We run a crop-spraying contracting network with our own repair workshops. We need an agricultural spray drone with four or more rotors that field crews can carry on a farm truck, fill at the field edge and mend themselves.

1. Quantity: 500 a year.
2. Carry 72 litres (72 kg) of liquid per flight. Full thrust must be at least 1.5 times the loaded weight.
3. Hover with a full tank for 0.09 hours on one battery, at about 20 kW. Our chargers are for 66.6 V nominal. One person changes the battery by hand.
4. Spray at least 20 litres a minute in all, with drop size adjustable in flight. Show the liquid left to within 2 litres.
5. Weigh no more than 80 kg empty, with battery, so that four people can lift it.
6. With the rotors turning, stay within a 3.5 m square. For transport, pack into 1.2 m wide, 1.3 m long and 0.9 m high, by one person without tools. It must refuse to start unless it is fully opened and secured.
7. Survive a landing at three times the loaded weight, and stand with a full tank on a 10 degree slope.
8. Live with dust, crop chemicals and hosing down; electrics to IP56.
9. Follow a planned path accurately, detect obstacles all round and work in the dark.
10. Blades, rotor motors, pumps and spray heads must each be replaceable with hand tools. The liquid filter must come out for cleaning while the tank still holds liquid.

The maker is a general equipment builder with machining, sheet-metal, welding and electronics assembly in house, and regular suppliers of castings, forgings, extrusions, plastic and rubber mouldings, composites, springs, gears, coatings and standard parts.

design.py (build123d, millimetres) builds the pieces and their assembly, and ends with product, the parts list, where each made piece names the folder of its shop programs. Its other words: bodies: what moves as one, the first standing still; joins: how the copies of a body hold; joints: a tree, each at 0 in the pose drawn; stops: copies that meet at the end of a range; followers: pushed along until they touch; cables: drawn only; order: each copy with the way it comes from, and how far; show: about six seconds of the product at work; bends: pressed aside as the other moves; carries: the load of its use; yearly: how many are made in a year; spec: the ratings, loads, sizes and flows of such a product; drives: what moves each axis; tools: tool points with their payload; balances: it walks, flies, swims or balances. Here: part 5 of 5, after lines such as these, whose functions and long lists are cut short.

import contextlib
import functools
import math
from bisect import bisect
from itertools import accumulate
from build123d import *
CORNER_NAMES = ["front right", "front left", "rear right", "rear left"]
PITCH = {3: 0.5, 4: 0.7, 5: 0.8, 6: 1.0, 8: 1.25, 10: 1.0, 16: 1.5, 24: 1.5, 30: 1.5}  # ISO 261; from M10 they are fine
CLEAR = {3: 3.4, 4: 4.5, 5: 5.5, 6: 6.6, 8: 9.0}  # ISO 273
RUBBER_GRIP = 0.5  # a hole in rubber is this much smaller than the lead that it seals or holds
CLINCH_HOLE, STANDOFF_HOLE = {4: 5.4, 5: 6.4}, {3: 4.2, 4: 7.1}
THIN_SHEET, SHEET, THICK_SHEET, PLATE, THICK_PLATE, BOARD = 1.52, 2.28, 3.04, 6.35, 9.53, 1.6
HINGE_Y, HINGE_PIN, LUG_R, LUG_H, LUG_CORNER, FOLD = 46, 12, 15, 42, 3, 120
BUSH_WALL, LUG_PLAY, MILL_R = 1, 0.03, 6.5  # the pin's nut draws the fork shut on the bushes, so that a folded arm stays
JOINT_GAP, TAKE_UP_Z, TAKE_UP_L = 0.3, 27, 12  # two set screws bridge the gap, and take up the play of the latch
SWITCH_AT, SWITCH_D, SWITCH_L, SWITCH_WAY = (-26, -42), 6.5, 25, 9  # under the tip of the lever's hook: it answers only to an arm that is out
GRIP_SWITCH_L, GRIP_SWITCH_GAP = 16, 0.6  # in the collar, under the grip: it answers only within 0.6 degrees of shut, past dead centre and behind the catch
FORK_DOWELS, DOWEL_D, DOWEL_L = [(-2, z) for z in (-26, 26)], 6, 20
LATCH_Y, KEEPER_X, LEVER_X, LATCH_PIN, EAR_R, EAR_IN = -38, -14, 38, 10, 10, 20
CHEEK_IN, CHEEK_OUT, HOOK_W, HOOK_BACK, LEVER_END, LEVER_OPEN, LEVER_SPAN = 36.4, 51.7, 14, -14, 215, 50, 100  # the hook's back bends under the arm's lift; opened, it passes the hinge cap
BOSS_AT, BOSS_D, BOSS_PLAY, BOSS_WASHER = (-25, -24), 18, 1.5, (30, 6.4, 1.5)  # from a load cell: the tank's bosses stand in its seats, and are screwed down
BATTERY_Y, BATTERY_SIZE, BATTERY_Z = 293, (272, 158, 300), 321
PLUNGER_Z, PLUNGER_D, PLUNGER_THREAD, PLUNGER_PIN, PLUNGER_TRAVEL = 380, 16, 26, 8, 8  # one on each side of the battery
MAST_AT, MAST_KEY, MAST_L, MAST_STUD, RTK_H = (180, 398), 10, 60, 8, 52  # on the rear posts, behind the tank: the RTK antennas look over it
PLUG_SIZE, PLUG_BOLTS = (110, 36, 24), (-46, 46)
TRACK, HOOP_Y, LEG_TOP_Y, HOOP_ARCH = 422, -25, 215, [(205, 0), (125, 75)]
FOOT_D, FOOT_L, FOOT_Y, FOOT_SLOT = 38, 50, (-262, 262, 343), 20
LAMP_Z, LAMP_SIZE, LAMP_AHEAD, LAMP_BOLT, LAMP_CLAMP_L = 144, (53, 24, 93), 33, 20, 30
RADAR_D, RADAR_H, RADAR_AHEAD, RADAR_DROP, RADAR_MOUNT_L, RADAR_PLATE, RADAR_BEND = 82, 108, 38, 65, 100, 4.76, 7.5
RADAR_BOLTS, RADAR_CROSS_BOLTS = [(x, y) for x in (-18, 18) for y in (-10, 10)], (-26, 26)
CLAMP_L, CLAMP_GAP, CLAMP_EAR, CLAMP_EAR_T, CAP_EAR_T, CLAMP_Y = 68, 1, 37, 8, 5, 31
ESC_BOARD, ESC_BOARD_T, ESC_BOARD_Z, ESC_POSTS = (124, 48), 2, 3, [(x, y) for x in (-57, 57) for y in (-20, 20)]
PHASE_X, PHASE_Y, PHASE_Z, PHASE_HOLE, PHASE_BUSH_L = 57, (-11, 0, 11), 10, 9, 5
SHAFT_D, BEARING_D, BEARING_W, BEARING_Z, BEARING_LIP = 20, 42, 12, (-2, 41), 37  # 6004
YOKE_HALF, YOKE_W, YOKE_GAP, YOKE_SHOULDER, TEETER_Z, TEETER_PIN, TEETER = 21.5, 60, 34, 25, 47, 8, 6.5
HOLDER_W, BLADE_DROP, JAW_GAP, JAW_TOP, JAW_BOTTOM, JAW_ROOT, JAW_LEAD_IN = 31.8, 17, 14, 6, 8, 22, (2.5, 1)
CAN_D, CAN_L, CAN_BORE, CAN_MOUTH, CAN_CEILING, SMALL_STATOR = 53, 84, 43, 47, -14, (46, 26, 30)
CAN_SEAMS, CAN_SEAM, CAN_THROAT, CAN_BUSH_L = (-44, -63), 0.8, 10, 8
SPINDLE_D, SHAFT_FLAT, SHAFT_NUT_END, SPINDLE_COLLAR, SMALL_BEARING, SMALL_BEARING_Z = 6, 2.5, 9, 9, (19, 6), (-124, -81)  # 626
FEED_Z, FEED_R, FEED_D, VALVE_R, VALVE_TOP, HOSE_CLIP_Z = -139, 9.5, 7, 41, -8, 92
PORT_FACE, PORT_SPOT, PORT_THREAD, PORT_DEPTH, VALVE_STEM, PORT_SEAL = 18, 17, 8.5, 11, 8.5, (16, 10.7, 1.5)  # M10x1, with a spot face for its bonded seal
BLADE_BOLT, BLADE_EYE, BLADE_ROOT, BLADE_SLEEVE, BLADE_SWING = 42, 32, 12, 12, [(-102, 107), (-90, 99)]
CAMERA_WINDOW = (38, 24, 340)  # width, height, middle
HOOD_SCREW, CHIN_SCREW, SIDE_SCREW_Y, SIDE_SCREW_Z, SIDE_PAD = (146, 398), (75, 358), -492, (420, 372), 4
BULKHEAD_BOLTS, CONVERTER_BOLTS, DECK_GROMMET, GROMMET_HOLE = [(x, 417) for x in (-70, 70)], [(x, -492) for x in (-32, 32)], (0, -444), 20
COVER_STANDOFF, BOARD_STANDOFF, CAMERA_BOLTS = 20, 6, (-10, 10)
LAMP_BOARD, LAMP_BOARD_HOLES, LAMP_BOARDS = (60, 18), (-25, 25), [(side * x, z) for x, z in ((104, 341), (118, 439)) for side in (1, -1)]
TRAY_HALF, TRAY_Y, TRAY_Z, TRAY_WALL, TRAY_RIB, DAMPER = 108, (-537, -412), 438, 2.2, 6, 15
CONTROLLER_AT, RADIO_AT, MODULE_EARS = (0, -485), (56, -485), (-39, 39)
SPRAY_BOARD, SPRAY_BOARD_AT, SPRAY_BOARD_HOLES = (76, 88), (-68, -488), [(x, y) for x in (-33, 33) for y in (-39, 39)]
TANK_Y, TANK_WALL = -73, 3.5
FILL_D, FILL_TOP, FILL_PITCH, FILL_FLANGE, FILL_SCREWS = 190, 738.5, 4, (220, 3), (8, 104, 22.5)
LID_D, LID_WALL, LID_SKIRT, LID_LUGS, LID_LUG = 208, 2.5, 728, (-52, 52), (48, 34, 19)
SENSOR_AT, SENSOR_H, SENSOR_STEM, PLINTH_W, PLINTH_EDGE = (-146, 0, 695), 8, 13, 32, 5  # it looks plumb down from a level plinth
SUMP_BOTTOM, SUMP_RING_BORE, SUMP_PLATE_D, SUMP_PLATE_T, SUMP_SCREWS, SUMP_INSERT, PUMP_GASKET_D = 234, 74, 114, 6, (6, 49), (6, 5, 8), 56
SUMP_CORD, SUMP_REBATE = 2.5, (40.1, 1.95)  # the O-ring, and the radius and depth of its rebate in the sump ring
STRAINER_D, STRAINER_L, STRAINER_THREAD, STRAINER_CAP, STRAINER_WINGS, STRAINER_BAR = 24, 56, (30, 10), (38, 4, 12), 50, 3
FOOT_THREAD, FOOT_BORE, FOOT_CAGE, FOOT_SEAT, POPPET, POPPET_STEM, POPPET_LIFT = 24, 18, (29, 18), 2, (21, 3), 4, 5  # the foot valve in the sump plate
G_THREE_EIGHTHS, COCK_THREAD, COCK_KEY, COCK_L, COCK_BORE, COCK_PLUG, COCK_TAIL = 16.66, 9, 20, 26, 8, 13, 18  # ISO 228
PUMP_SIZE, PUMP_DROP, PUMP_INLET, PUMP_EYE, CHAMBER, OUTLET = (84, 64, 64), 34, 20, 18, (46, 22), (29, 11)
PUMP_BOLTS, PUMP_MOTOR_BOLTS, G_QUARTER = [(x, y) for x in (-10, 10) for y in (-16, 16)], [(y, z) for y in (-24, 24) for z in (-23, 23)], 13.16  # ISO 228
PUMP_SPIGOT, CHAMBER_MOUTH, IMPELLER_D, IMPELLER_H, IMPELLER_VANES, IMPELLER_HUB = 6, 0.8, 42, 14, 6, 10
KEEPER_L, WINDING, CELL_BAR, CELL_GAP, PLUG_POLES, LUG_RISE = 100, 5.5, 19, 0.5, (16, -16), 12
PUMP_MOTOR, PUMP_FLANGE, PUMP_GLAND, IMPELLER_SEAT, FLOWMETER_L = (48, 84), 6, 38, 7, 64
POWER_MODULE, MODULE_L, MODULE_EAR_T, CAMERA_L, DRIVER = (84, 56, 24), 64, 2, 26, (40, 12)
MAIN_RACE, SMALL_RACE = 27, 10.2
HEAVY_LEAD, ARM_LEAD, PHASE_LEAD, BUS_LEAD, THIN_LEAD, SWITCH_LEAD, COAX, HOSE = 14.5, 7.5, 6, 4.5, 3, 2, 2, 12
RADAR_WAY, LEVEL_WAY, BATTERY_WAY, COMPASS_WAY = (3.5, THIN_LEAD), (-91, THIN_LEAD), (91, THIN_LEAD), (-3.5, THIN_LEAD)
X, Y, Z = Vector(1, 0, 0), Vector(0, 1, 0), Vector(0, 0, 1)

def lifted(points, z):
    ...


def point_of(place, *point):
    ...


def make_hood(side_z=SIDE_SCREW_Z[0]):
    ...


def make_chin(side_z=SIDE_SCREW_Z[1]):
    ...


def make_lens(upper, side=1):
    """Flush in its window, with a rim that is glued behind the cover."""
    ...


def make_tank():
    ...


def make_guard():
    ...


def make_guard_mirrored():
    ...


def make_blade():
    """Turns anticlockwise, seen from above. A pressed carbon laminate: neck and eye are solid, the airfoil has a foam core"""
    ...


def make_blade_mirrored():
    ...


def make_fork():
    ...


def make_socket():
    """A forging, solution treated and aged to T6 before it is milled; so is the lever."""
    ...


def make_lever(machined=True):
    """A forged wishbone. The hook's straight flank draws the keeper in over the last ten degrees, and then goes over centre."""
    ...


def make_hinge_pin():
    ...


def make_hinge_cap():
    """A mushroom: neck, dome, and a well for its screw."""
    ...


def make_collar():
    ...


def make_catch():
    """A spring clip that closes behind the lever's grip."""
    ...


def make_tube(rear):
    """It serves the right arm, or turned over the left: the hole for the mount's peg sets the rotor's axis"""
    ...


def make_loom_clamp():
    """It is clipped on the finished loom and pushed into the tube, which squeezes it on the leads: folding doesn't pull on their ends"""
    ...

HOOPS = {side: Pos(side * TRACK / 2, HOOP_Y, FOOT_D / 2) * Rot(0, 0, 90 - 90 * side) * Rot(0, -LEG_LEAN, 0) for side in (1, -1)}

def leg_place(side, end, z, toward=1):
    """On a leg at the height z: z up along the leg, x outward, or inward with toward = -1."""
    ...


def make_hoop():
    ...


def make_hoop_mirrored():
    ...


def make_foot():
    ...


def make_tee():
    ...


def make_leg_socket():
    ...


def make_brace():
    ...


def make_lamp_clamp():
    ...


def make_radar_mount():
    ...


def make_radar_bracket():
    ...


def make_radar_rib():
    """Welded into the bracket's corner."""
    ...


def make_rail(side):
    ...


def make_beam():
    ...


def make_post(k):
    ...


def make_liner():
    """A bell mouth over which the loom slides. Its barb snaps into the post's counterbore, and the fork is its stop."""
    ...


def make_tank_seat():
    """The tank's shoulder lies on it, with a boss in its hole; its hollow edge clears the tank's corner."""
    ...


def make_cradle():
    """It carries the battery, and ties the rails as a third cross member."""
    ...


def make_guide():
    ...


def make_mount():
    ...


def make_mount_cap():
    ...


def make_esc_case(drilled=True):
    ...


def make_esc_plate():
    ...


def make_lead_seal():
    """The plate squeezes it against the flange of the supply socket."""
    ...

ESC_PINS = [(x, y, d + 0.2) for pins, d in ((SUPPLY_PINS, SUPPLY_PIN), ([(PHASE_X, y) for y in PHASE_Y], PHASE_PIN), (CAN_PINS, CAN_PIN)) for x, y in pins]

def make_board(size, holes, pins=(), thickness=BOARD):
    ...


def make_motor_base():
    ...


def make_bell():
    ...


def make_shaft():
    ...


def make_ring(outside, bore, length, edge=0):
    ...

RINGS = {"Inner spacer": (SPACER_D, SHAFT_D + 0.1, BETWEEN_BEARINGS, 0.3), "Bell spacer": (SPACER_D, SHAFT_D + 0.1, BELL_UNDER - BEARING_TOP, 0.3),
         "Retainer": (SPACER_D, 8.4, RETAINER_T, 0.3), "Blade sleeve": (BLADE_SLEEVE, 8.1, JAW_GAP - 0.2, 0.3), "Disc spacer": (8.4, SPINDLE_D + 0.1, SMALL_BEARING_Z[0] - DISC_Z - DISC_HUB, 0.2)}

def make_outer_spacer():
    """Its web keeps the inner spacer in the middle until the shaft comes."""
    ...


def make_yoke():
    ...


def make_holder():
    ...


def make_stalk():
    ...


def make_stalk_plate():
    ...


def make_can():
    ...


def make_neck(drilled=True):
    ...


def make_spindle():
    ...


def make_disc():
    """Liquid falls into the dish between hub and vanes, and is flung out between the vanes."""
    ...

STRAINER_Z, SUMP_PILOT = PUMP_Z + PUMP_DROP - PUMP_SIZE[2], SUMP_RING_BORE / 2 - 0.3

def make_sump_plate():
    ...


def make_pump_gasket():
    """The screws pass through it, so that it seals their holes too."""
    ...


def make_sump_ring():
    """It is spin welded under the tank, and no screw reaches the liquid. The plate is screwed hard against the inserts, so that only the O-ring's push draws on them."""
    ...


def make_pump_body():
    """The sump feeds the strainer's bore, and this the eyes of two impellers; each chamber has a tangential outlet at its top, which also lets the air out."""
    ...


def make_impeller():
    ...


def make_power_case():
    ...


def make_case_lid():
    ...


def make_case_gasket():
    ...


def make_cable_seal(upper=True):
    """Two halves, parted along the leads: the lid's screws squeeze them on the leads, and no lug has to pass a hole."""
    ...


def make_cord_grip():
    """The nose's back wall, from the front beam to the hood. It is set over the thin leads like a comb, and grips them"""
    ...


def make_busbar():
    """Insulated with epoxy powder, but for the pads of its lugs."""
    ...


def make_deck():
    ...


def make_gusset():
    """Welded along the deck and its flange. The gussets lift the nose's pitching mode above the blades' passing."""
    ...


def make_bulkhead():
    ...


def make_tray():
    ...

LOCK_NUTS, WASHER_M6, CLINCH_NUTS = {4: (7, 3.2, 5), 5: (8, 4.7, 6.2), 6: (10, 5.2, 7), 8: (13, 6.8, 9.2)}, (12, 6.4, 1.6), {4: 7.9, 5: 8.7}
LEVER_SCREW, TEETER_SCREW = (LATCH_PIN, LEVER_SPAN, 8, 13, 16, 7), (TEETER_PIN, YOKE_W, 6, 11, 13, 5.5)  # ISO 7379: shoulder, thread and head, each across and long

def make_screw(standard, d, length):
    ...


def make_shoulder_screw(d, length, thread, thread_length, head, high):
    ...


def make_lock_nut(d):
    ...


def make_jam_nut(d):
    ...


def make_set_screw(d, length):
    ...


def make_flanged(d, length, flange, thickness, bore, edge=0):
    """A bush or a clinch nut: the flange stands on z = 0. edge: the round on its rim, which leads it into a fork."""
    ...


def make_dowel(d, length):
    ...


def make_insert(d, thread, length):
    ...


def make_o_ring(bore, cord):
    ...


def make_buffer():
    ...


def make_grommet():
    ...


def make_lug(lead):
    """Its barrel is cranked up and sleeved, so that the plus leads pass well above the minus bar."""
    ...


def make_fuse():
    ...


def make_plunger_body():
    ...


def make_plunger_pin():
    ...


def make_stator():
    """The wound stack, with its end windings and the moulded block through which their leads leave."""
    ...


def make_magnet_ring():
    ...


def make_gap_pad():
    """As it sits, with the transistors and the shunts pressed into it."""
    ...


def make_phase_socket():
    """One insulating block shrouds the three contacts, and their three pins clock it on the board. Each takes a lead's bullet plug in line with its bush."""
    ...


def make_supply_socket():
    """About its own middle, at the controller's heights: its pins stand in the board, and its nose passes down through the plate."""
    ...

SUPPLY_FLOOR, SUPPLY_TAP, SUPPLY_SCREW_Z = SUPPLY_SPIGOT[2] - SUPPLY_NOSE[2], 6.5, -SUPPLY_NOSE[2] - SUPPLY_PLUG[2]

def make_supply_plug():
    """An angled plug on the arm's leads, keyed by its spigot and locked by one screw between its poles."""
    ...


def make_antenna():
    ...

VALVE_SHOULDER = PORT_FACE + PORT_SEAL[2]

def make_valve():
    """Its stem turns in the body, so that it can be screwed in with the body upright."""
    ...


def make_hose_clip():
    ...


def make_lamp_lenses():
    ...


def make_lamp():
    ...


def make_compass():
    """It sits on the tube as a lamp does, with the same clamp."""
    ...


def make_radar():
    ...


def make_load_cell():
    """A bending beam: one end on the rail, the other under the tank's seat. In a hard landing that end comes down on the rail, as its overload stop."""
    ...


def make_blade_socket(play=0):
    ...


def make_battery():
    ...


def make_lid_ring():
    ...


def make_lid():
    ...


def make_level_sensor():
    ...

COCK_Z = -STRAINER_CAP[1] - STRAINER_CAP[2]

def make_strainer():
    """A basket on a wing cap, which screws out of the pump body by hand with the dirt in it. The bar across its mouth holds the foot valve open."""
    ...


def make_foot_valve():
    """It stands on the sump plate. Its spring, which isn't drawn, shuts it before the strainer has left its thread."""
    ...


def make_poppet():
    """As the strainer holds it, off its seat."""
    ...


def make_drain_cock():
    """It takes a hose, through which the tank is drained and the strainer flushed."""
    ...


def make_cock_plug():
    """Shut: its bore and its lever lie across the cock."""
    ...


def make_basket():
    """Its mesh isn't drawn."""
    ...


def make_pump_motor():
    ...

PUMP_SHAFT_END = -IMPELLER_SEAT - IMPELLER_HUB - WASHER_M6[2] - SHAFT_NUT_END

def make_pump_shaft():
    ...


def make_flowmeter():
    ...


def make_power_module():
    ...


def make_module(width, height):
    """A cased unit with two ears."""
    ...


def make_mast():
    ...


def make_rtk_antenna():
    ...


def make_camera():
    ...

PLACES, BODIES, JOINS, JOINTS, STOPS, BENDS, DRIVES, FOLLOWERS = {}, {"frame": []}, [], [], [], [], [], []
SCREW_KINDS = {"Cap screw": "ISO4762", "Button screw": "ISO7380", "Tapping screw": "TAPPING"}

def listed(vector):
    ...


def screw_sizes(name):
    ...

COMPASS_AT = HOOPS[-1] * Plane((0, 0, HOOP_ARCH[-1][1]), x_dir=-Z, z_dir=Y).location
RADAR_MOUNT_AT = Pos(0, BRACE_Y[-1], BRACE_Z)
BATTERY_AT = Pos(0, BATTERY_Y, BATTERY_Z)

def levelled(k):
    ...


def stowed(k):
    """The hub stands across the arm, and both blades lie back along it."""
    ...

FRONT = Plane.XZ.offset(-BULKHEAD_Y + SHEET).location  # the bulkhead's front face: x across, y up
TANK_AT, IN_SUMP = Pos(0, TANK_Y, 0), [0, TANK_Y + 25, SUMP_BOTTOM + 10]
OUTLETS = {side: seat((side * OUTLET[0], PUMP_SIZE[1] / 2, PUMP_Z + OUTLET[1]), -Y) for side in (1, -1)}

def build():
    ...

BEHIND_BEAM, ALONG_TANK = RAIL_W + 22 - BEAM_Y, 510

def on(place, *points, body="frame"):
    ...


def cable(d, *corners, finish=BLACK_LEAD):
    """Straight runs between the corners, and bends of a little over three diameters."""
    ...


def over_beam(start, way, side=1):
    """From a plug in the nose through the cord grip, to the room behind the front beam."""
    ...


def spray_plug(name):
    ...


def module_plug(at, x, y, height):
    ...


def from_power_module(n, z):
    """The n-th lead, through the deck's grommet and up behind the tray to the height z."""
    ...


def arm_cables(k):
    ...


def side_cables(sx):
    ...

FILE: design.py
def harness():
    supply, bus, controller = spray_plug("SUPPLY"), spray_plug("CAN"), lambda x, y: module_plug(CONTROLLER_AT, x, y, 20)
    radar, sensor = RADAR_MOUNT_AT * Pos(0, RADAR_D / 2 - RADAR_AHEAD, -RADAR_DROP - 12), point_of(TANK_AT * Pos(*SENSOR_AT), 0, 10, SENSOR_H / 2)
    arch = lambda a, b: [a, (a.X, a.Y, 479), (b.X, b.Y, 479), b]
    return [*(c for k in range(4) for c in arm_cables(k)), *side_cables(1), *side_cables(-1),
            cable(BUS_LEAD, *from_power_module(4, 470), (supply.X, supply.Y, 474), supply),
            cable(BUS_LEAD, *from_power_module(5, 486), (0, CONTROLLER_AT[1] + 24, 486), controller(0, 24)),
            cable(THIN_LEAD, *arch(bus, controller(-20, -4))),
            cable(THIN_LEAD, *arch(module_plug(RADIO_AT, -10, -4, 16), controller(20, -4))),
            cable(THIN_LEAD, *over_beam(controller(4, 8), RADAR_WAY), (22, -350, 286), *on(radar, (20, 26, 98), (0, 26, 0), (0, 0, 0))),
            cable(THIN_LEAD, *over_beam(controller(-4, 8), COMPASS_WAY), (-20, BEHIND_BEAM, 420), (-130, -342, 390), *on(leg_place(-1, -1, LAMP_Z, -1), (22, 0, 215), (20, 26, 175), (0, 30, 140), (0, 30, 85), (0, 18, 20), (0, 17, -30)),
                  *on(HOOPS[-1], *((0, y, z + 17) for y, z in [(-FOOT_Y[0] + 55, 20), (-FOOT_Y[0] + 20, 0), (HOOP_ARCH[0][0] + 8, 0), (HOOP_ARCH[1][0] + 8, HOOP_ARCH[1][1])])),
                  *on(COMPASS_AT, *((-17, -12, z) for z in (45, LAMP_CLAMP_L / 2)))),
            cable(THIN_LEAD, *over_beam(controller(20, -14), BATTERY_WAY), (116, -345, 300), (130, -290, 256), (130, 130, 254), (70, 200, 272), (34, BATTERY_Y - 20, 290), (0, BATTERY_Y, 300), BATTERY_AT.position),
            cable(THIN_LEAD, *over_beam(spray_plug("LEVEL"), LEVEL_WAY), (-160, -330, 516), (-160, 170, 516), (-150, 211, 516), (sensor.X, 211, 665), (sensor.X, 170, 696), (sensor.X, sensor.Y + 40, sensor.Z - 2), sensor),
            cable(THIN_LEAD, *on(FRONT, (0, CAMERA_WINDOW[2] + 11.5, 12), (0, 450, 12), (0, 450, -10)), (20, -526, 478), (RADIO_AT[0], RADIO_AT[1] - 20, 478), module_plug(RADIO_AT, 0, -20, 16))]


# ---------------------------------------------------------------- the product

AL, HARD_AL, SHEET_AL, STAINLESS = "aluminium 6061-T6", "aluminium 7075-T6", "aluminium 5052-H32", "stainless steel 303"
POM, NYLON, NYLON_V0 = "acetal (POM)", "PA6-GF30", "PA6-GF30 V0"
BLACK, OLIVE, GREY, PAINT = "black anodised", "#55594b anodised", "#767b7d paint", "black paint"
PLASTIC, OLIVE_PLASTIC, BLADE, RUBBER = "black plastic", "#4d5042 plastic", "#33352e plastic", "black rubber"
A4 = {"material": "stainless steel 316 (A4-80)", "finish": "stainless steel"}  # screws and nuts, against the spray
NAVY, RED, FROSTED = "#191b3d plastic", "#a5140c plastic", "#d5dad3 plastic"


def made(name, material, finish, **more):
    return {name: {"folder": name.lower().replace(" ", "_"), "material": material, "finish": finish, **more}}


def unit(name, bought, material, finish, grams, **more):
    return {name: {"bought": bought, "material": material, "finish": finish, "grams": grams, **more}}


def thread(male, d, pitch, start, end):
    return {"male": male, "d": d, "pitch": pitch, "from": [0, 0, start], "to": [0, 0, end]}


def tapped(d, points, way, depth):
    return [{"male": False, "d": d, "pitch": PITCH[d], "from": listed(p), "to": listed(Vector(p) + way * depth)} for p in points]


def copies(name, piece):
    return [place * piece for place in PLACES[name]]


def screws(name):
    return copies(name, make_screw(*screw_sizes(name)))


def show():
    rotors, discs = [f"{name} rotor" for name in CORNER_NAMES], [f"{side} {part}" for side in ("right", "left") for part in ("disc", "impeller")]
    level, fold = ({joint: at for k in range(4) for joint, at in pose(k).items()} for pose in (levelled, stowed))
    return [{"move": level, "seconds": 0.6},
            {"move": {**{joint: 1440 + fold[joint] for joint in rotors}, **{joint: 2880 for joint in discs}}, "seconds": 3, "steady": True},
            {"move": {**{joint: at for joint, at in fold.items() if joint not in rotors}, **{f"{name} latch": LEVER_OPEN for name in CORNER_NAMES}}, "seconds": 1},
            {"move": {f"{name} fold": FOLD for name in CORNER_NAMES[:2]}, "seconds": 1.2},
            {"move": {f"{name} fold": FOLD for name in CORNER_NAMES[2:]}, "seconds": 1.2}]


ORDER = build()

if __name__ == "__main__":
    assembly = Compound(children=[
        *copies("Hood", make_hood()),  # Hood
        *copies("Chin", make_chin()),  # Chin
        *copies("Right eye lens", make_lens(True)),  # Right eye lens
        *copies("Left eye lens", make_lens(True, -1)),  # Left eye lens
        *copies("Right low lens", make_lens(False)),  # Right low lens
        *copies("Left low lens", make_lens(False, -1)),  # Left low lens
        *copies("Tank", make_tank()),  # Tank
        *copies("Sump ring", make_sump_ring()),  # Sump ring
        *copies("Pump gasket", make_pump_gasket()),  # Pump gasket
        *copies("Sump plate", make_sump_plate()),  # Sump plate
        *copies("Pump body", make_pump_body()),  # Pump body
        *copies("Impeller", make_impeller()),  # Impeller
        *copies("Hoop", make_hoop()),  # Hoop
        *copies("Hoop mirrored", make_hoop_mirrored()),  # Hoop mirrored
        *copies("Foot", make_foot()),  # Foot
        *copies("Tee", make_tee()),  # Tee
        *copies("Leg socket", make_leg_socket()),  # Leg socket
        *copies("Brace", make_brace()),  # Brace
        *copies("Lamp clamp", make_lamp_clamp()),  # Lamp clamp
        *copies("Radar mount", make_radar_mount()),  # Radar mount
        *copies("Radar bracket", make_radar_bracket()),  # Radar bracket
        *copies("Radar rib", make_radar_rib()),  # Radar rib
        *copies("Right rail", make_rail(1)),  # Right rail
        *copies("Left rail", make_rail(-1)),  # Left rail
        *copies("Beam", make_beam()),  # Beam
        *copies("Post front right", make_post(0)),  # Post front right
        *copies("Post front left", make_post(1)),  # Post front left
        *copies("Post rear right", make_post(2)),  # Post rear right
        *copies("Post rear left", make_post(3)),  # Post rear left
        *copies("Tank seat", make_tank_seat()),  # Tank seat
        *copies("Cradle", make_cradle()),  # Cradle
        *copies("Guide", make_guide()),  # Guide
        *copies("Fork", make_fork()),  # Fork
        *copies("Socket", make_socket()),  # Socket
        *copies("Lever", make_lever()),  # Lever
        *copies("Hinge pin", make_hinge_pin()),  # Hinge pin
        *copies("Hinge cap", make_hinge_cap()),  # Hinge cap
        *copies("Collar", make_collar()),  # Collar
        *copies("Catch", make_catch()),  # Catch
        *copies("Mount", make_mount()),  # Mount
        *copies("Mount cap", make_mount_cap()),  # Mount cap
        *copies("Guard", make_guard()),  # Guard
        *copies("Guard mirrored", make_guard_mirrored()),  # Guard mirrored
        *copies("Controller case", make_esc_case()),  # Controller case
        *copies("Controller plate", make_esc_plate()),  # Controller plate
        *copies("Lead seal", make_lead_seal()),  # Lead seal
        *copies("Loom clamp", make_loom_clamp()),  # Loom clamp
        *copies("Loom liner", make_liner()),  # Loom liner
        *copies("Controller board", make_board(ESC_BOARD, ESC_POSTS, ESC_PINS, ESC_BOARD_T)),  # Controller board
        *copies("Motor base", make_motor_base()),  # Motor base
        *copies("Bell", make_bell()),  # Bell
        *copies("Shaft", make_shaft()),  # Shaft
        *copies("Inner spacer", make_ring(*RINGS["Inner spacer"])),  # Inner spacer
        *copies("Outer spacer", make_outer_spacer()),  # Outer spacer
        *copies("Bell spacer", make_ring(*RINGS["Bell spacer"])),  # Bell spacer
        *copies("Retainer", make_ring(*RINGS["Retainer"])),  # Retainer
        *copies("Blade sleeve", make_ring(*RINGS["Blade sleeve"])),  # Blade sleeve
        *copies("Disc spacer", make_ring(*RINGS["Disc spacer"])),  # Disc spacer
        *copies("Yoke", make_yoke()),  # Yoke
        *copies("Blade holder", make_holder()),  # Blade holder
        *copies("Blade", make_blade()),  # Blade
        *copies("Blade mirrored", make_blade_mirrored()),  # Blade mirrored
        *copies("Stalk plate", make_stalk_plate()),  # Stalk plate
        *copies("Stalk", make_stalk()),  # Stalk
        *copies("Can", make_can()),  # Can
        *copies("Neck", make_neck()),  # Neck
        *copies("Spindle", make_spindle()),  # Spindle

        *copies("Disc", make_disc()),  # Disc
        *copies("Deck", make_deck()),  # Deck
        *copies("Gusset", make_gusset()),  # Gusset
        *copies("Bulkhead", make_bulkhead()),  # Bulkhead
        *copies("Power case", make_power_case()),  # Power case
        *copies("Case lid", make_case_lid()),  # Case lid
        *copies("Case gasket", make_case_gasket()),  # Case gasket
        *copies("Cable seal", make_cable_seal()),  # Cable seal
        *copies("Lower cable seal", make_cable_seal(False)),  # Lower cable seal
        *copies("Cord grip", make_cord_grip()),  # Cord grip
        *copies("Busbar", make_busbar()),  # Busbar
        *copies("Tray", make_tray()),  # Tray
        *copies("Spray board", make_board(SPRAY_BOARD, SPRAY_BOARD_HOLES)),  # Spray board
        *copies("Lamp board", make_board(LAMP_BOARD, [(x, 0) for x in LAMP_BOARD_HOLES])),  # Lamp board
        *copies("Front arm tube", make_tube(False)),  # Front arm tube
        *copies("Rear arm tube", make_tube(True)),  # Rear arm tube
        *copies("Stator", make_stator()),  # Stator
        *copies("Magnet ring", make_magnet_ring()),  # Magnet ring
        *copies("Lead bush", make_ring(PHASE_HOLE, PHASE_LEAD - RUBBER_GRIP, PHASE_BUSH_L)),  # Lead bush
        *copies("Gap pad", make_gap_pad()),  # Gap pad
        *copies("Phase socket", make_phase_socket()),  # Phase socket
        *copies("Supply socket", make_supply_socket()),  # Supply socket
        *copies("Supply plug", make_supply_plug()),  # Supply plug
        *copies("Hinge bush", make_flanged(HINGE_PIN + 2 * BUSH_WALL, 11, 20, BUSH_WALL, HINGE_PIN + 0.02, 0.8)),  # Hinge bush
        *copies("Teeter bush", make_flanged(TEETER_PIN + 2 * BUSH_WALL, 8.5, 15, BUSH_WALL, TEETER_PIN + 0.03, 0.8)),  # Teeter bush
        *copies("Lever screw", make_shoulder_screw(*LEVER_SCREW)),  # Lever screw
        *copies("Keeper", make_dowel(LATCH_PIN, KEEPER_L)),  # Keeper
        *copies("Dowel", make_dowel(DOWEL_D, DOWEL_L)),  # Dowel
        *copies("Teeter screw", make_shoulder_screw(*TEETER_SCREW)),  # Teeter screw
        *copies("Blade washer", make_ring(BLADE_EYE - 2, BLADE_SLEEVE + 0.5, (JAW_GAP - BLADE_ROOT) / 2)),  # Blade washer
        *copies("Arm switch", make_ring(SWITCH_D, 0, SWITCH_L)),  # Arm switch
        *copies("Grip switch", make_ring(SWITCH_D, 0, GRIP_SWITCH_L)),  # Grip switch
        *copies("Antenna", make_antenna()),  # Antenna
        *copies("Disc stator", make_ring(*SMALL_STATOR, 0.5)),  # Disc stator
        *copies("Disc rotor", make_ring(SMALL_STATOR[1] - 1, SPINDLE_D + 0.04, SMALL_STATOR[2])),  # Disc rotor
        *copies("Disc driver", make_ring(DRIVER[0], 0, DRIVER[1])),  # Disc driver
        *copies("Can bush", make_ring(CAN_THROAT, BUS_LEAD - RUBBER_GRIP, CAN_BUSH_L)),  # Can bush
        *copies("Valve", make_valve()),  # Valve
        *copies("Port seal", make_ring(*PORT_SEAL)),  # Port seal
        *copies("Hose clip", make_hose_clip()),  # Hose clip
        *copies("Leg lamp", make_lamp()),  # Leg lamp
        *copies("Leg lamp lenses", make_lamp_lenses()),  # Leg lamp lenses
        *copies("Compass", make_compass()),  # Compass
        *copies("Radar", make_radar()),  # Radar
        *copies("Load cell", make_load_cell()),  # Load cell
        *copies("Battery", make_battery()),  # Battery
        *copies("Blade socket", make_blade_socket()),  # Blade socket
        *copies("Plunger body", make_plunger_body()),  # Plunger body
        *copies("Plunger pin", make_plunger_pin()),  # Plunger pin
        *copies("Level sensor", make_level_sensor()),  # Level sensor
        *copies("Strainer", make_strainer()),  # Strainer
        *copies("Foot valve", make_foot_valve()),  # Foot valve
        *copies("Foot valve poppet", make_poppet()),  # Foot valve poppet
        *copies("Drain cock", make_drain_cock()),  # Drain cock
        *copies("Drain cock plug", make_cock_plug()),  # Drain cock plug
        *copies("Filler basket", make_basket()),  # Filler basket
        *copies("Tank boss", make_ring(BOSS_D, 6, THICK_PLATE)),  # Tank boss
        *copies("Tank washer", make_ring(*BOSS_WASHER)),  # Tank washer
        *copies("Insert M5", make_insert(*SUMP_INSERT)),  # Insert M5
        *copies("Lid ring", make_lid_ring()),  # Lid ring
        *copies("Lid", make_lid()),  # Lid
        *copies("Pump motor", make_pump_motor()),  # Pump motor
        *copies("Pump shaft", make_pump_shaft()),  # Pump shaft
        *copies("Flowmeter", make_flowmeter()),  # Flowmeter
        *copies("Power module", make_power_module()),  # Power module
        *copies("Battery lug", make_lug(HEAVY_LEAD)),  # Battery lug
        *copies("Arm lug", make_lug(ARM_LEAD)),  # Arm lug
        *copies("Tap fuse", make_fuse()),  # Tap fuse
        *copies("Grommet", make_grommet()),  # Grommet
        *copies("Buffer", make_buffer()),  # Buffer
        *copies("Side pad", make_ring(12, CLEAR[4], SIDE_PAD)),  # Side pad
        *copies("Flight controller", make_module(54, 20)),  # Flight controller
        *copies("Radio", make_module(46, 16)),  # Radio
        *copies("Mast", make_mast()),  # Mast
        *copies("RTK antenna", make_rtk_antenna()),  # RTK antenna
        *copies("Camera", make_camera()),  # Camera
        *copies("Take-up screw", make_set_screw(8, TAKE_UP_L)),  # Take-up screw
        *copies("Jam nut M8", make_jam_nut(8)),  # Jam nut M8
        *copies("Main bearing outer ring", make_ring(BEARING_D, MAIN_RACE + 0.4, BEARING_W, 0.4)),  # Main bearing outer ring
        *copies("Main bearing inner ring", make_ring(MAIN_RACE, SHAFT_D, BEARING_W, 0.4)),  # Main bearing inner ring
        *copies("Disc bearing outer ring", make_ring(SMALL_BEARING[0], SMALL_RACE + 0.4, SMALL_BEARING[1], 0.3)),  # Disc bearing outer ring
        *copies("Disc bearing inner ring", make_ring(SMALL_RACE, SPINDLE_D, SMALL_BEARING[1], 0.3)),  # Disc bearing inner ring
        *copies("Pump O-ring", make_o_ring(CHAMBER[0] - 4, 2)),  # Pump O-ring
        *copies("Sump O-ring", make_o_ring(SUMP_RING_BORE, SUMP_CORD)),  # Sump O-ring
        *copies("Lock nut M4", make_lock_nut(4)),  # Lock nut M4
        *copies("Lock nut M5", make_lock_nut(5)),  # Lock nut M5
        *copies("Lock nut M6", make_lock_nut(6)),  # Lock nut M6
        *copies("Lock nut M8", make_lock_nut(8)),  # Lock nut M8
        *copies("Washer M6", make_ring(*WASHER_M6)),  # Washer M6
        *copies("Clinch nut M4", make_flanged(CLINCH_HOLE[4], 0.9, CLINCH_NUTS[4], 2, 4)),  # Clinch nut M4
        *copies("Clinch nut M5", make_flanged(CLINCH_HOLE[5], 0.9, CLINCH_NUTS[5], 2, 5)),  # Clinch nut M5
        *copies("Standoff M4x20", make_ring(STANDOFF_HOLE[4], 4, COVER_STANDOFF)),  # Standoff M4x20
        *copies("Standoff M3x6", make_ring(STANDOFF_HOLE[3], 3, BOARD_STANDOFF)),  # Standoff M3x6
        *screws("Button screw M3x6"),  # Button screw M3x6
        *screws("Button screw M3x8"),  # Button screw M3x8
        *screws("Button screw M3x10"),  # Button screw M3x10
        *screws("Button screw M4x8"),  # Button screw M4x8
        *screws("Button screw M4x12"),  # Button screw M4x12
        *screws("Button screw M5x6"),  # Button screw M5x6
        *screws("Button screw M5x12"),  # Button screw M5x12
        *screws("Cap screw M4x6"),  # Cap screw M4x6
        *screws("Cap screw M4x10"),  # Cap screw M4x10
        *screws("Cap screw M4x12"),  # Cap screw M4x12
        *screws("Cap screw M4x16"),  # Cap screw M4x16
        *screws("Cap screw M4x35"),  # Cap screw M4x35
        *screws("Cap screw M5x8"),  # Cap screw M5x8
        *screws("Cap screw M5x10"),  # Cap screw M5x10
        *screws("Cap screw M5x12"),  # Cap screw M5x12
        *screws("Cap screw M5x16"),  # Cap screw M5x16
        *screws("Cap screw M5x20"),  # Cap screw M5x20
        *screws("Cap screw M5x25"),  # Cap screw M5x25
        *screws("Cap screw M5x35"),  # Cap screw M5x35
        *screws("Cap screw M5x40"),  # Cap screw M5x40
        *screws("Cap screw M5x45"),  # Cap screw M5x45
        *screws("Cap screw M6x8"),  # Cap screw M6x8
        *screws("Cap screw M6x10"),  # Cap screw M6x10
        *screws("Cap screw M6x12"),  # Cap screw M6x12
        *screws("Cap screw M6x16"),  # Cap screw M6x16
        *screws("Cap screw M8x10"),  # Cap screw M8x10
        *screws("Cap screw M8x20"),  # Cap screw M8x20
        *screws("Cap screw M8x35"),  # Cap screw M8x35
        *screws("Tapping screw 2.9x9.5"),  # Tapping screw 2.9x9.5
        *screws("Tapping screw 4.2x16"),  # Tapping screw 4.2x16
    ])

product = {
    "name": "Agricultural spray drone",
    "yearly": 500,
    "pieces": {
        **made("Hood", "ABS", NAVY),
        **made("Chin", "ABS", RED),
        **made("Right eye lens", "PC", FROSTED),
        **made("Left eye lens", "PC", FROSTED),
        **made("Right low lens", "PC", FROSTED),
        **made("Left low lens", "PC", FROSTED),
        **made("Tank", "HDPE", "white plastic"),
        **made("Sump ring", "HDPE", "white plastic"),
        **made("Pump gasket", "rubber FKM", RUBBER),
        **made("Sump plate", POM, PLASTIC),
        **made("Pump body", POM, PLASTIC),
        **made("Impeller", POM, PLASTIC),
        **made("Hoop", AL, BLACK),
        **made("Hoop mirrored", AL, BLACK),
        **made("Foot", "rubber EPDM", RUBBER),
        **made("Tee", AL, BLACK),
        **made("Leg socket", AL, BLACK),
        **made("Brace", AL, BLACK),
        **made("Lamp clamp", AL, BLACK),
        **made("Radar mount", AL, BLACK),
        **made("Radar bracket", SHEET_AL, PAINT),
        **made("Radar rib", SHEET_AL, PAINT),
        **made("Right rail", AL, BLACK),
        **made("Left rail", AL, BLACK),
        **made("Beam", AL, BLACK),
        **made("Post front right", AL, BLACK),
        **made("Post front left", AL, BLACK),
        **made("Post rear right", AL, BLACK),
        **made("Post rear left", AL, BLACK),
        **made("Tank seat", AL, BLACK),
        **made("Cradle", SHEET_AL, PAINT),
        **made("Guide", POM, PLASTIC),
        **made("Fork", HARD_AL, BLACK),
        **made("Socket", HARD_AL, BLACK),
        **made("Lever", HARD_AL, BLACK),
        **made("Hinge pin", STAINLESS, "stainless steel"),
        **made("Hinge cap", NYLON, PLASTIC),
        **made("Collar", AL, BLACK),
        **made("Catch", "stainless spring steel 301", "blackened steel", flexible=True),
        **made("Mount", AL, BLACK),
        **made("Mount cap", AL, BLACK),
        **made("Guard", "PP", OLIVE_PLASTIC),
        **made("Guard mirrored", "PP", OLIVE_PLASTIC),
        **made("Controller case", "aluminium A380", GREY),
        **made("Controller plate", SHEET_AL, "aluminium"),
        **made("Lead seal", "rubber EPDM", RUBBER),
        **made("Loom clamp", "rubber EPDM", RUBBER),
        **made("Loom liner", POM, PLASTIC),
        **made("Controller board", "FR4", "green"),
        **made("Motor base", AL, OLIVE),
        **made("Bell", AL, OLIVE),
        **made("Shaft", "alloy steel 42CrMo4", "blackened steel"),
        **made("Inner spacer", STAINLESS, "stainless steel"),
        **made("Outer spacer", AL, "aluminium"),
        **made("Bell spacer", STAINLESS, "stainless steel"),
        **made("Retainer", STAINLESS, "stainless steel"),
        **made("Blade sleeve", STAINLESS, "stainless steel"),
        **made("Disc spacer", STAINLESS, "stainless steel"),
        **made("Yoke", HARD_AL, BLACK),
        **made("Blade holder", HARD_AL, BLACK),
        **made("Stalk plate", AL, PAINT),
        **made("Stalk", AL, PAINT),
        **made("Can", AL, BLACK),
        **made("Neck", AL, BLACK),
        **made("Spindle", STAINLESS, "stainless steel"),
        **made("Disc", POM, PLASTIC),
        **made("Deck", SHEET_AL, "aluminium"),
        **made("Gusset", SHEET_AL, "aluminium"),
        **made("Bulkhead", SHEET_AL, "aluminium"),
        **made("Power case", "aluminium 6063-T6", GREY),
        **made("Case lid", NYLON_V0, "#767b7d plastic"),
        **made("Case gasket", "rubber EPDM", RUBBER),
        **made("Cable seal", "rubber EPDM", RUBBER),
        **made("Lower cable seal", "rubber EPDM", RUBBER),
        **made("Cord grip", "rubber EPDM", RUBBER),
        **made("Busbar", "copper", "orange paint"),
        **made("Tray", NYLON, PLASTIC),
        **made("Spray board", "FR4", "green"),
        **made("Lamp board", "FR4", "white"),
        **unit("Front arm tube", "carbon tube 45 x 40, roll wrapped, cut to length and drilled", "carbon fibre epoxy", "#1b1d1f plastic", 300),
        **unit("Rear arm tube", "carbon tube 45 x 40, roll wrapped, cut to length and drilled", "carbon fibre epoxy", "#1b1d1f plastic", 300),
        **unit("Blade", "folding rotor blade 56 in, anticlockwise, carbon laminate, in balanced pairs, for 2,800 rpm", "carbon fibre epoxy on a foam core", BLADE, 240),
        **unit("Blade mirrored", "folding rotor blade 56 in, clockwise, carbon laminate, in balanced pairs, for 2,800 rpm", "carbon fibre epoxy on a foam core", BLADE, 240),
        **unit("Stator", "frameless outrunner motor 112 x 40, 36 slots, 40 poles, 67 V 10 kW, with a potted stator", "electrical steel and copper", "copper", 1750),
        **unit("Magnet ring", "frameless outrunner motor 112 x 40, 36 slots, 40 poles, 67 V 10 kW, with a potted stator", "steel and NdFeB", OLIVE, 660),
        **unit("Lead bush", "silicone sleeve grommet 5.5 x 9 x 5", "silicone", RUBBER, 0.2),
        **unit("Gap pad", "thermal putty pad 3.2 mm, 6 W/mK, insulating", "silicone", "light blue rubber", 10),
        **unit("Phase socket", "shrouded angled board socket for three 6 mm bullet plugs, 200 A", "PA66 and gold-plated copper", PLASTIC, 13),
        **unit("Supply socket", "sealed board socket 200 A, two 8 mm poles and CAN, IP67", "PA66 and gold-plated copper", PLASTIC, 28, threads=tapped(4, [(0, 0, SUPPLY_FLOOR)], Z, SUPPLY_TAP)),
        **unit("Supply plug", "sealed angled plug 200 A, two 8 mm poles for 16 mm2, CAN and three through contacts, IP67", "PA66 and gold-plated copper", PLASTIC, 42),
        **unit("Hinge bush", "flanged composite bush 12 x 14 x 12, flange 20", "mild steel strip with sintered bronze and PTFE lining", "tin-plated steel", 4.9),
        **unit("Teeter bush", "flanged composite bush 8 x 10 x 9.5, flange 15", "mild steel strip with sintered bronze and PTFE lining", "tin-plated steel", 2.6),
        **unit("Lever screw", "shoulder screw 10 x 100, M8, ISO 7379, 12.9", "alloy steel 12.9", "blackened steel", 76, threads=[thread(True, 8, PITCH[8], 0, -LEVER_SCREW[3])]),
        **unit("Keeper", "hardened stainless dowel pin 10 m6 x 100, ISO 8734 C1", "martensitic stainless steel, hardened, 50 HRC", "stainless steel", 61),
        **unit("Teeter screw", "shoulder screw 8 x 60, M6, ISO 7379, 12.9", "alloy steel 12.9", "zinc steel", 31, threads=[thread(True, 6, PITCH[6], 0, -TEETER_SCREW[3])]),
        **unit("Blade washer", "ptfe washer 12.5 x 30 x 1", "PTFE", "white plastic", 1.3),
        **unit("Arm switch", "inductive proximity switch, smooth barrel 6.5 x 25, 10 to 30 V, flush, 2 mm on any metal, IP67", "stainless steel", "stainless steel", 6),
        **unit("Grip switch", "inductive proximity switch, short smooth barrel 6.5 x 16, 10 to 30 V, flush, 2 mm on any metal, IP67", "stainless steel", "stainless steel", 4),
        **unit("Antenna", "rod antenna 2.4 GHz, M6 stud, with lead", "plastic", PLASTIC, 28, threads=[thread(True, 6, PITCH[6], 0, -7)]),
        **unit("Disc stator", "frameless brushless motor 46 x 30, 67 V 400 W", "electrical steel and copper", "copper", 225),
        **unit("Disc rotor", "frameless brushless motor 46 x 30, 67 V 400 W", "steel and NdFeB", "steel", 102),
        **unit("Disc driver", "potted brushless driver 100 V 15 A, CAN", "epoxy", PLASTIC, 26),
        **unit("Can bush", "silicone sleeve grommet 4 x 10 x 8", "silicone", RUBBER, 0.6),
        **unit("Valve", "solenoid valve 12 V 6 W, normally shut, M10x1 swivel stem, 12 mm push-in", "PPS and stainless steel 316, FKM seals", PLASTIC, 120, threads=[{"male": True, "d": 10, "pitch": PITCH[10], "from": [VALVE_SHOULDER, 0, FEED_Z], "to": [VALVE_SHOULDER - VALVE_STEM, 0, FEED_Z]}]),
        **unit("Port seal", "bonded seal washer M10, 10.7 x 16 x 1.5, with an FKM lip", "stainless steel 316", "stainless steel", 1),
        **unit("Hose clip", "tube clip 30 mm with a 12 mm hose eye", "PA6", PLASTIC, 14),
        **unit("Leg lamp", "LED work lamp 12 V 20 W, IP67, with a saddle for 25 mm tube", "aluminium", PAINT, 170, threads=tapped(4, [(x, -CLAMP_GAP, 0) for x in (LAMP_BOLT, -LAMP_BOLT)], -Y, 12)),
        **unit("Leg lamp lenses", "LED work lamp 12 V 20 W, IP67, with a saddle for 25 mm tube", "PC", FROSTED, 7),
        **unit("Compass", "potted compass 12 V 1 W, CAN, IP67, with a saddle for 25 mm tube", "plastic", PLASTIC, 38, threads=tapped(4, [(x, -CLAMP_GAP, 0) for x in (LAMP_BOLT, -LAMP_BOLT)], -Y, 12)),
        **unit("Radar", "all-round radar 24 GHz, 12 V 12 W, CAN, IP67", "plastic", "#15171d plastic", 480, threads=tapped(5, lifted(RADAR_BOLTS, 0), -Z, 9)),
        **unit("Load cell", "bending beam load cell 100 kg, IP67", "aluminium", "aluminium", 70),
        **unit("Battery", "lithium polymer battery 18S 66.6 V 35 Ah, with switch, fuse, precharge, protection, thermistors, CAN and steel bushes for its lock pins", "plastic", "#2b2d30 plastic", 15400),
        **unit("Blade socket", "battery blade connector 700 A, 2 poles and CAN", "PA66 and silvered copper", PLASTIC, 290, threads=tapped(5, [(x, 0, 0) for x in PLUG_BOLTS], Z, 11)),
        **unit("Plunger body", "index plunger M16x1.5, pin 8, travel 8, with rest position", "zinc steel", "zinc steel", 35, threads=[thread(True, PLUNGER_D, PITCH[PLUNGER_D], -1, -PLUNGER_THREAD)]),
        **unit("Plunger pin", "index plunger M16x1.5, pin 8, travel 8, with rest position", "steel pin, blackened, with a pa6 knob", "black", 35),
        **unit("Level sensor", "radar level sensor 12 V, M8 stem with FKM seal", "PP and stainless steel 316", PLASTIC, 15, threads=[thread(True, 8, PITCH[8], 0, -SENSOR_STEM)]),
        **unit("Strainer", "strainer cartridge 24 x 56, 50 mesh, on a wing cap M30x1.5 with FKM seal and a G3/8 flushing port", "PP and stainless steel 316", PLASTIC, 22,
               threads=[thread(True, STRAINER_THREAD[0], PITCH[STRAINER_THREAD[0]], 0, STRAINER_THREAD[1]), thread(False, G_THREE_EIGHTHS, 1.337, COCK_Z, COCK_Z + COCK_THREAD + 2)]),
        **unit("Foot valve", "self-closing foot valve M24x1.5, bore 18, spring loaded, with FKM seals", "PP and stainless steel 316", PLASTIC, 8, threads=[thread(True, FOOT_THREAD, PITCH[FOOT_THREAD], 0, -SUMP_PLATE_T)]),
        **unit("Foot valve poppet", "self-closing foot valve M24x1.5, bore 18, spring loaded, with FKM seals", "PP and stainless steel 316", PLASTIC, 4),
        **unit("Drain cock", "quarter-turn drain cock G3/8, bore 8, 12 mm hose tail, with FKM seals", "PP", PLASTIC, 9, threads=[thread(True, G_THREE_EIGHTHS, 1.337, 0, COCK_THREAD)]),
        **unit("Drain cock plug", "quarter-turn drain cock G3/8, bore 8, 12 mm hose tail, with FKM seals", "PP", PLASTIC, 4),
        **unit("Filler basket", "filler basket for a sprayer tank, 168 x 70, 20 mesh", "PP", PLASTIC, 65),
        **unit("Tank boss", "spin-weld boss 18 x 9.5 with a moulded-in M6 insert", "HDPE", "white plastic", 5, threads=[thread(False, 6, PITCH[6], 0, THICK_PLATE)]),
        **unit("Tank washer", "large or penny washer M6, 30 x 1.5", "stainless steel 316", "stainless steel", 8),
        **unit("Lid ring", "screw-on ring for a sprayer tank lid, 190 x 4 thread, with gasket", "PP", "white plastic", 95, threads=[thread(True, FILL_D, FILL_PITCH, FILL_TOP - 0.5, LID_SKIRT - 1)]),
        **unit("Lid", "sprayer tank lid, 190 x 4 thread, with seal and three 7 mm one-way breathers", "PP", PLASTIC, 115, threads=[thread(False, FILL_D, FILL_PITCH, LID_SKIRT, FILL_TOP)]),
        **unit("Pump motor", "sealed brushless pump motor 67 V 200 W, with driver, CAN and ceramic shaft seal", "aluminium and PPS", PAINT, 467),
        **unit("Pump shaft", "sealed brushless pump motor 67 V 200 W, with driver, CAN and ceramic shaft seal", "stainless steel 316", "stainless steel", 29, threads=[thread(True, 6, PITCH[6], PUMP_SHAFT_END, 1 - IMPELLER_SEAT - IMPELLER_HUB)]),
        **unit("Flowmeter", "electromagnetic flowmeter 20 L/min, 12 V, G1/4, 12 mm push-in", "PPS and stainless steel 316", PLASTIC, 70, threads=[thread(True, G_QUARTER, 1.337, 0, -7)]),
        **unit("Power module", "power module 67 V to 12 V 15 A, with fused outputs and CAN hub", "aluminium", "aluminium", 210, threads=tapped(4, [(x, 0, 0) for x, _ in CONVERTER_BOLTS], -Z, 8)),
        **unit("Battery lug", "cranked tube lug 70 mm2, M8, narrow palm, with shrink sleeve", "copper, tinned", "tin", 35),
        **unit("Arm lug", "cranked tube lug 16 mm2, M6, with shrink sleeve", "copper, tinned", "tin", 9),
        **unit("Tap fuse", "bolt-tag fuse 30 A 125 V DC, M6, insulated", "ceramic and tinned copper", "white plastic", 16),
        **unit("Grommet", "push-in rubber grommet with a tapered lip, for a 20 mm hole, 20 x 15, 3.5 mm panel", "rubber", RUBBER, 2, flexible=True),
        **unit("Buffer", "silicone gel vibration mount 15 x 15 M4, 0.9 N/mm, for 0.1 kg, stud 10 mm and tapped hole", "silicone and zinc steel", RUBBER, 7.6, threads=[thread(True, 4, PITCH[4], 0, -10), thread(False, 4, PITCH[4], DAMPER, DAMPER - 4)]),
        **unit("Side pad", "rubber washer 4.5 x 12 x 4, self-adhesive", "rubber EPDM", RUBBER, 0.5),
        **unit("Flight controller", "flight controller 12 V 5 W, two inertial sensors, barometer, CAN, IP67", "aluminium", PAINT, 120),
        **unit("Radio", "radio link and RTK receiver 12 V 8 W, IP67", "aluminium", PAINT, 85),
        **unit("Mast", "hexagon spacer M6 x 60, male and female", "aluminium", BLACK, 14, threads=[thread(True, 6, PITCH[6], 0, -MAST_STUD), thread(False, 6, PITCH[6], MAST_L, MAST_L - MAST_STUD - 2)]),
        **unit("RTK antenna", "helical RTK antenna, M6 stud, with lead, IP67", "plastic", PLASTIC, 22, threads=[thread(True, 6, PITCH[6], 0, -MAST_STUD)]),
        **unit("Camera", "wide-angle camera 12 V 2 W, IP67", "plastic", PLASTIC, 35, threads=tapped(4, [(x, 0, 0) for x in CAMERA_BOLTS], Z, 8)),
        "Take-up screw": {"bought": "ISO4026 M8x12"},
        "Jam nut M8": {"bought": "ISO4035 M8", **A4},
        "Dowel": {"bought": "ISO2338 6x20", "material": "stainless steel 303"},
        "Insert M5": {"bought": "INSERT M5x8"},
        "Main bearing outer ring": {"bought": "BEARING 6004"},  # with a rubber seal on each side (2RS)
        "Main bearing inner ring": {"bought": "BEARING 6004"},
        "Disc bearing outer ring": {"bought": "BEARING 626"},
        "Disc bearing inner ring": {"bought": "BEARING 626"},
        "Pump O-ring": {"bought": "ORING 42x2", "material": "rubber FKM"},
        "Sump O-ring": {"bought": "ORING 74x2.5", "material": "rubber FKM"},
        "Lock nut M4": {"bought": "ISO10511 M4", **A4},
        "Lock nut M5": {"bought": "ISO7040 M5", **A4},
        "Lock nut M6": {"bought": "ISO7040 M6", **A4},
        "Lock nut M8": {"bought": "ISO7040 M8", **A4},
        "Washer M6": {"bought": "ISO7089 M6", **A4},
        "Clinch nut M4": {"bought": "CLINCH M4"},
        "Clinch nut M5": {"bought": "CLINCH M5"},
        "Standoff M4x20": {"bought": "STANDOFF M4x20"},
        "Standoff M3x6": {"bought": "STANDOFF M3x6"},
        **{name: {"bought": f"{SCREW_KINDS[name.rsplit(' ', 1)[0]]} {name.split()[-1]}", **A4} for name in PLACES if name.rsplit(" ", 1)[0] in SCREW_KINDS},
    },
    "bodies": BODIES,
    "joins": JOINS,  # "glue" is epoxy, retaining compound or sealant; each screw in metal that has no lock nut is set with threadlocker
    "joints": JOINTS,  # holds_by names one pair: centrifugal force also holds the blades out, and the drag of its bushes a folded arm
    "stops": STOPS,
    "followers": FOLLOWERS,
    "bends": BENDS,
    "drives": DRIVES,
    "tools": [{"on": "Tank-1", "at": [0, TANK_Y, 520], "payload_kg": 72}],
    "balances": True,
    "carries": [{"on": ["Tank-1"], "newtons": 710}],
    # Rails: 66.6 V from the battery, 356 A in loaded hover and 680 A peak, through the 700 A blade socket and a pair of 70 mm2 leads to the busbars.
    # Each arm takes 89 A (170 A peak) over a pair of 16 mm2 leads and a 200 A plug to its controller board, which feeds the stator's three phases through 200 A bullet plugs.
    # The power module taps the bars behind a 30 A fuse: fused 66.6 V for the pump motors (3 A each, drivers built in), and 12 V 15 A for the rest.
    # Each disc driver takes fused 66.6 V, 2.5 A (6 A peak) and CAN from the power module, over a lead through its arm and stalk.
    # 12 V and CAN go to the flight controller, radio, radar, compass, camera and spray board. The spray board switches valves and lamps,
    # and reads flowmeters, load cells and level sensor. Heading comes from the two RTK antennas, each on a coaxial lead to the radio; the compass backs them up.
    # Each arm has two switches that go to the flight controller, and both must answer before it arms: the arm switch over its own lead,
    # the grip switch through the supply plug's through contacts and spare cores of the arm's CAN lead.
    # A CAN lead from the blade socket brings the battery's charge, cell voltages, temperatures and warnings to the flight controller.
    # There is no stop button: the battery's switch isolates all, and the remote control disarms the drives.
    # The sealed in-line plugs of the thin leads, the bullets on the phase leads, the ties, the return cords' hooks and the braided sleeve at each hinge aren't drawn
    "cables": harness(),
    "order": ORDER,
    "show": show(),
    "spec": {"grams": 79000, "volts": 66.6, "watts": 23700, "ip": 56, "run_hours": 0.09,  # the mass is an estimate: empty, with the battery; the hours are with a full tank
             "loads": [{"on": f"Yoke-{k + 1}", "newtons": 570, "way": [0, 0, 1]} for k in range(4)],  # full thrust
             "flows": [{"of": "water", "bar": 1.5, "in": IN_SUMP, "out": listed(point_of(TANK_AT * OUTLETS[side], 0, 0, FLOWMETER_L - 16)), "bore": 8} for side in (1, -1)]
             + [{"of": "water", "bar": 0.05, "in": IN_SUMP, "out": [0, TANK_Y, STRAINER_Z + COCK_Z - COCK_L - COCK_TAIL + 2], "open": {"drain cock": 90}, "shut": {"drain cock": 0}, "bore": 7}]},
}
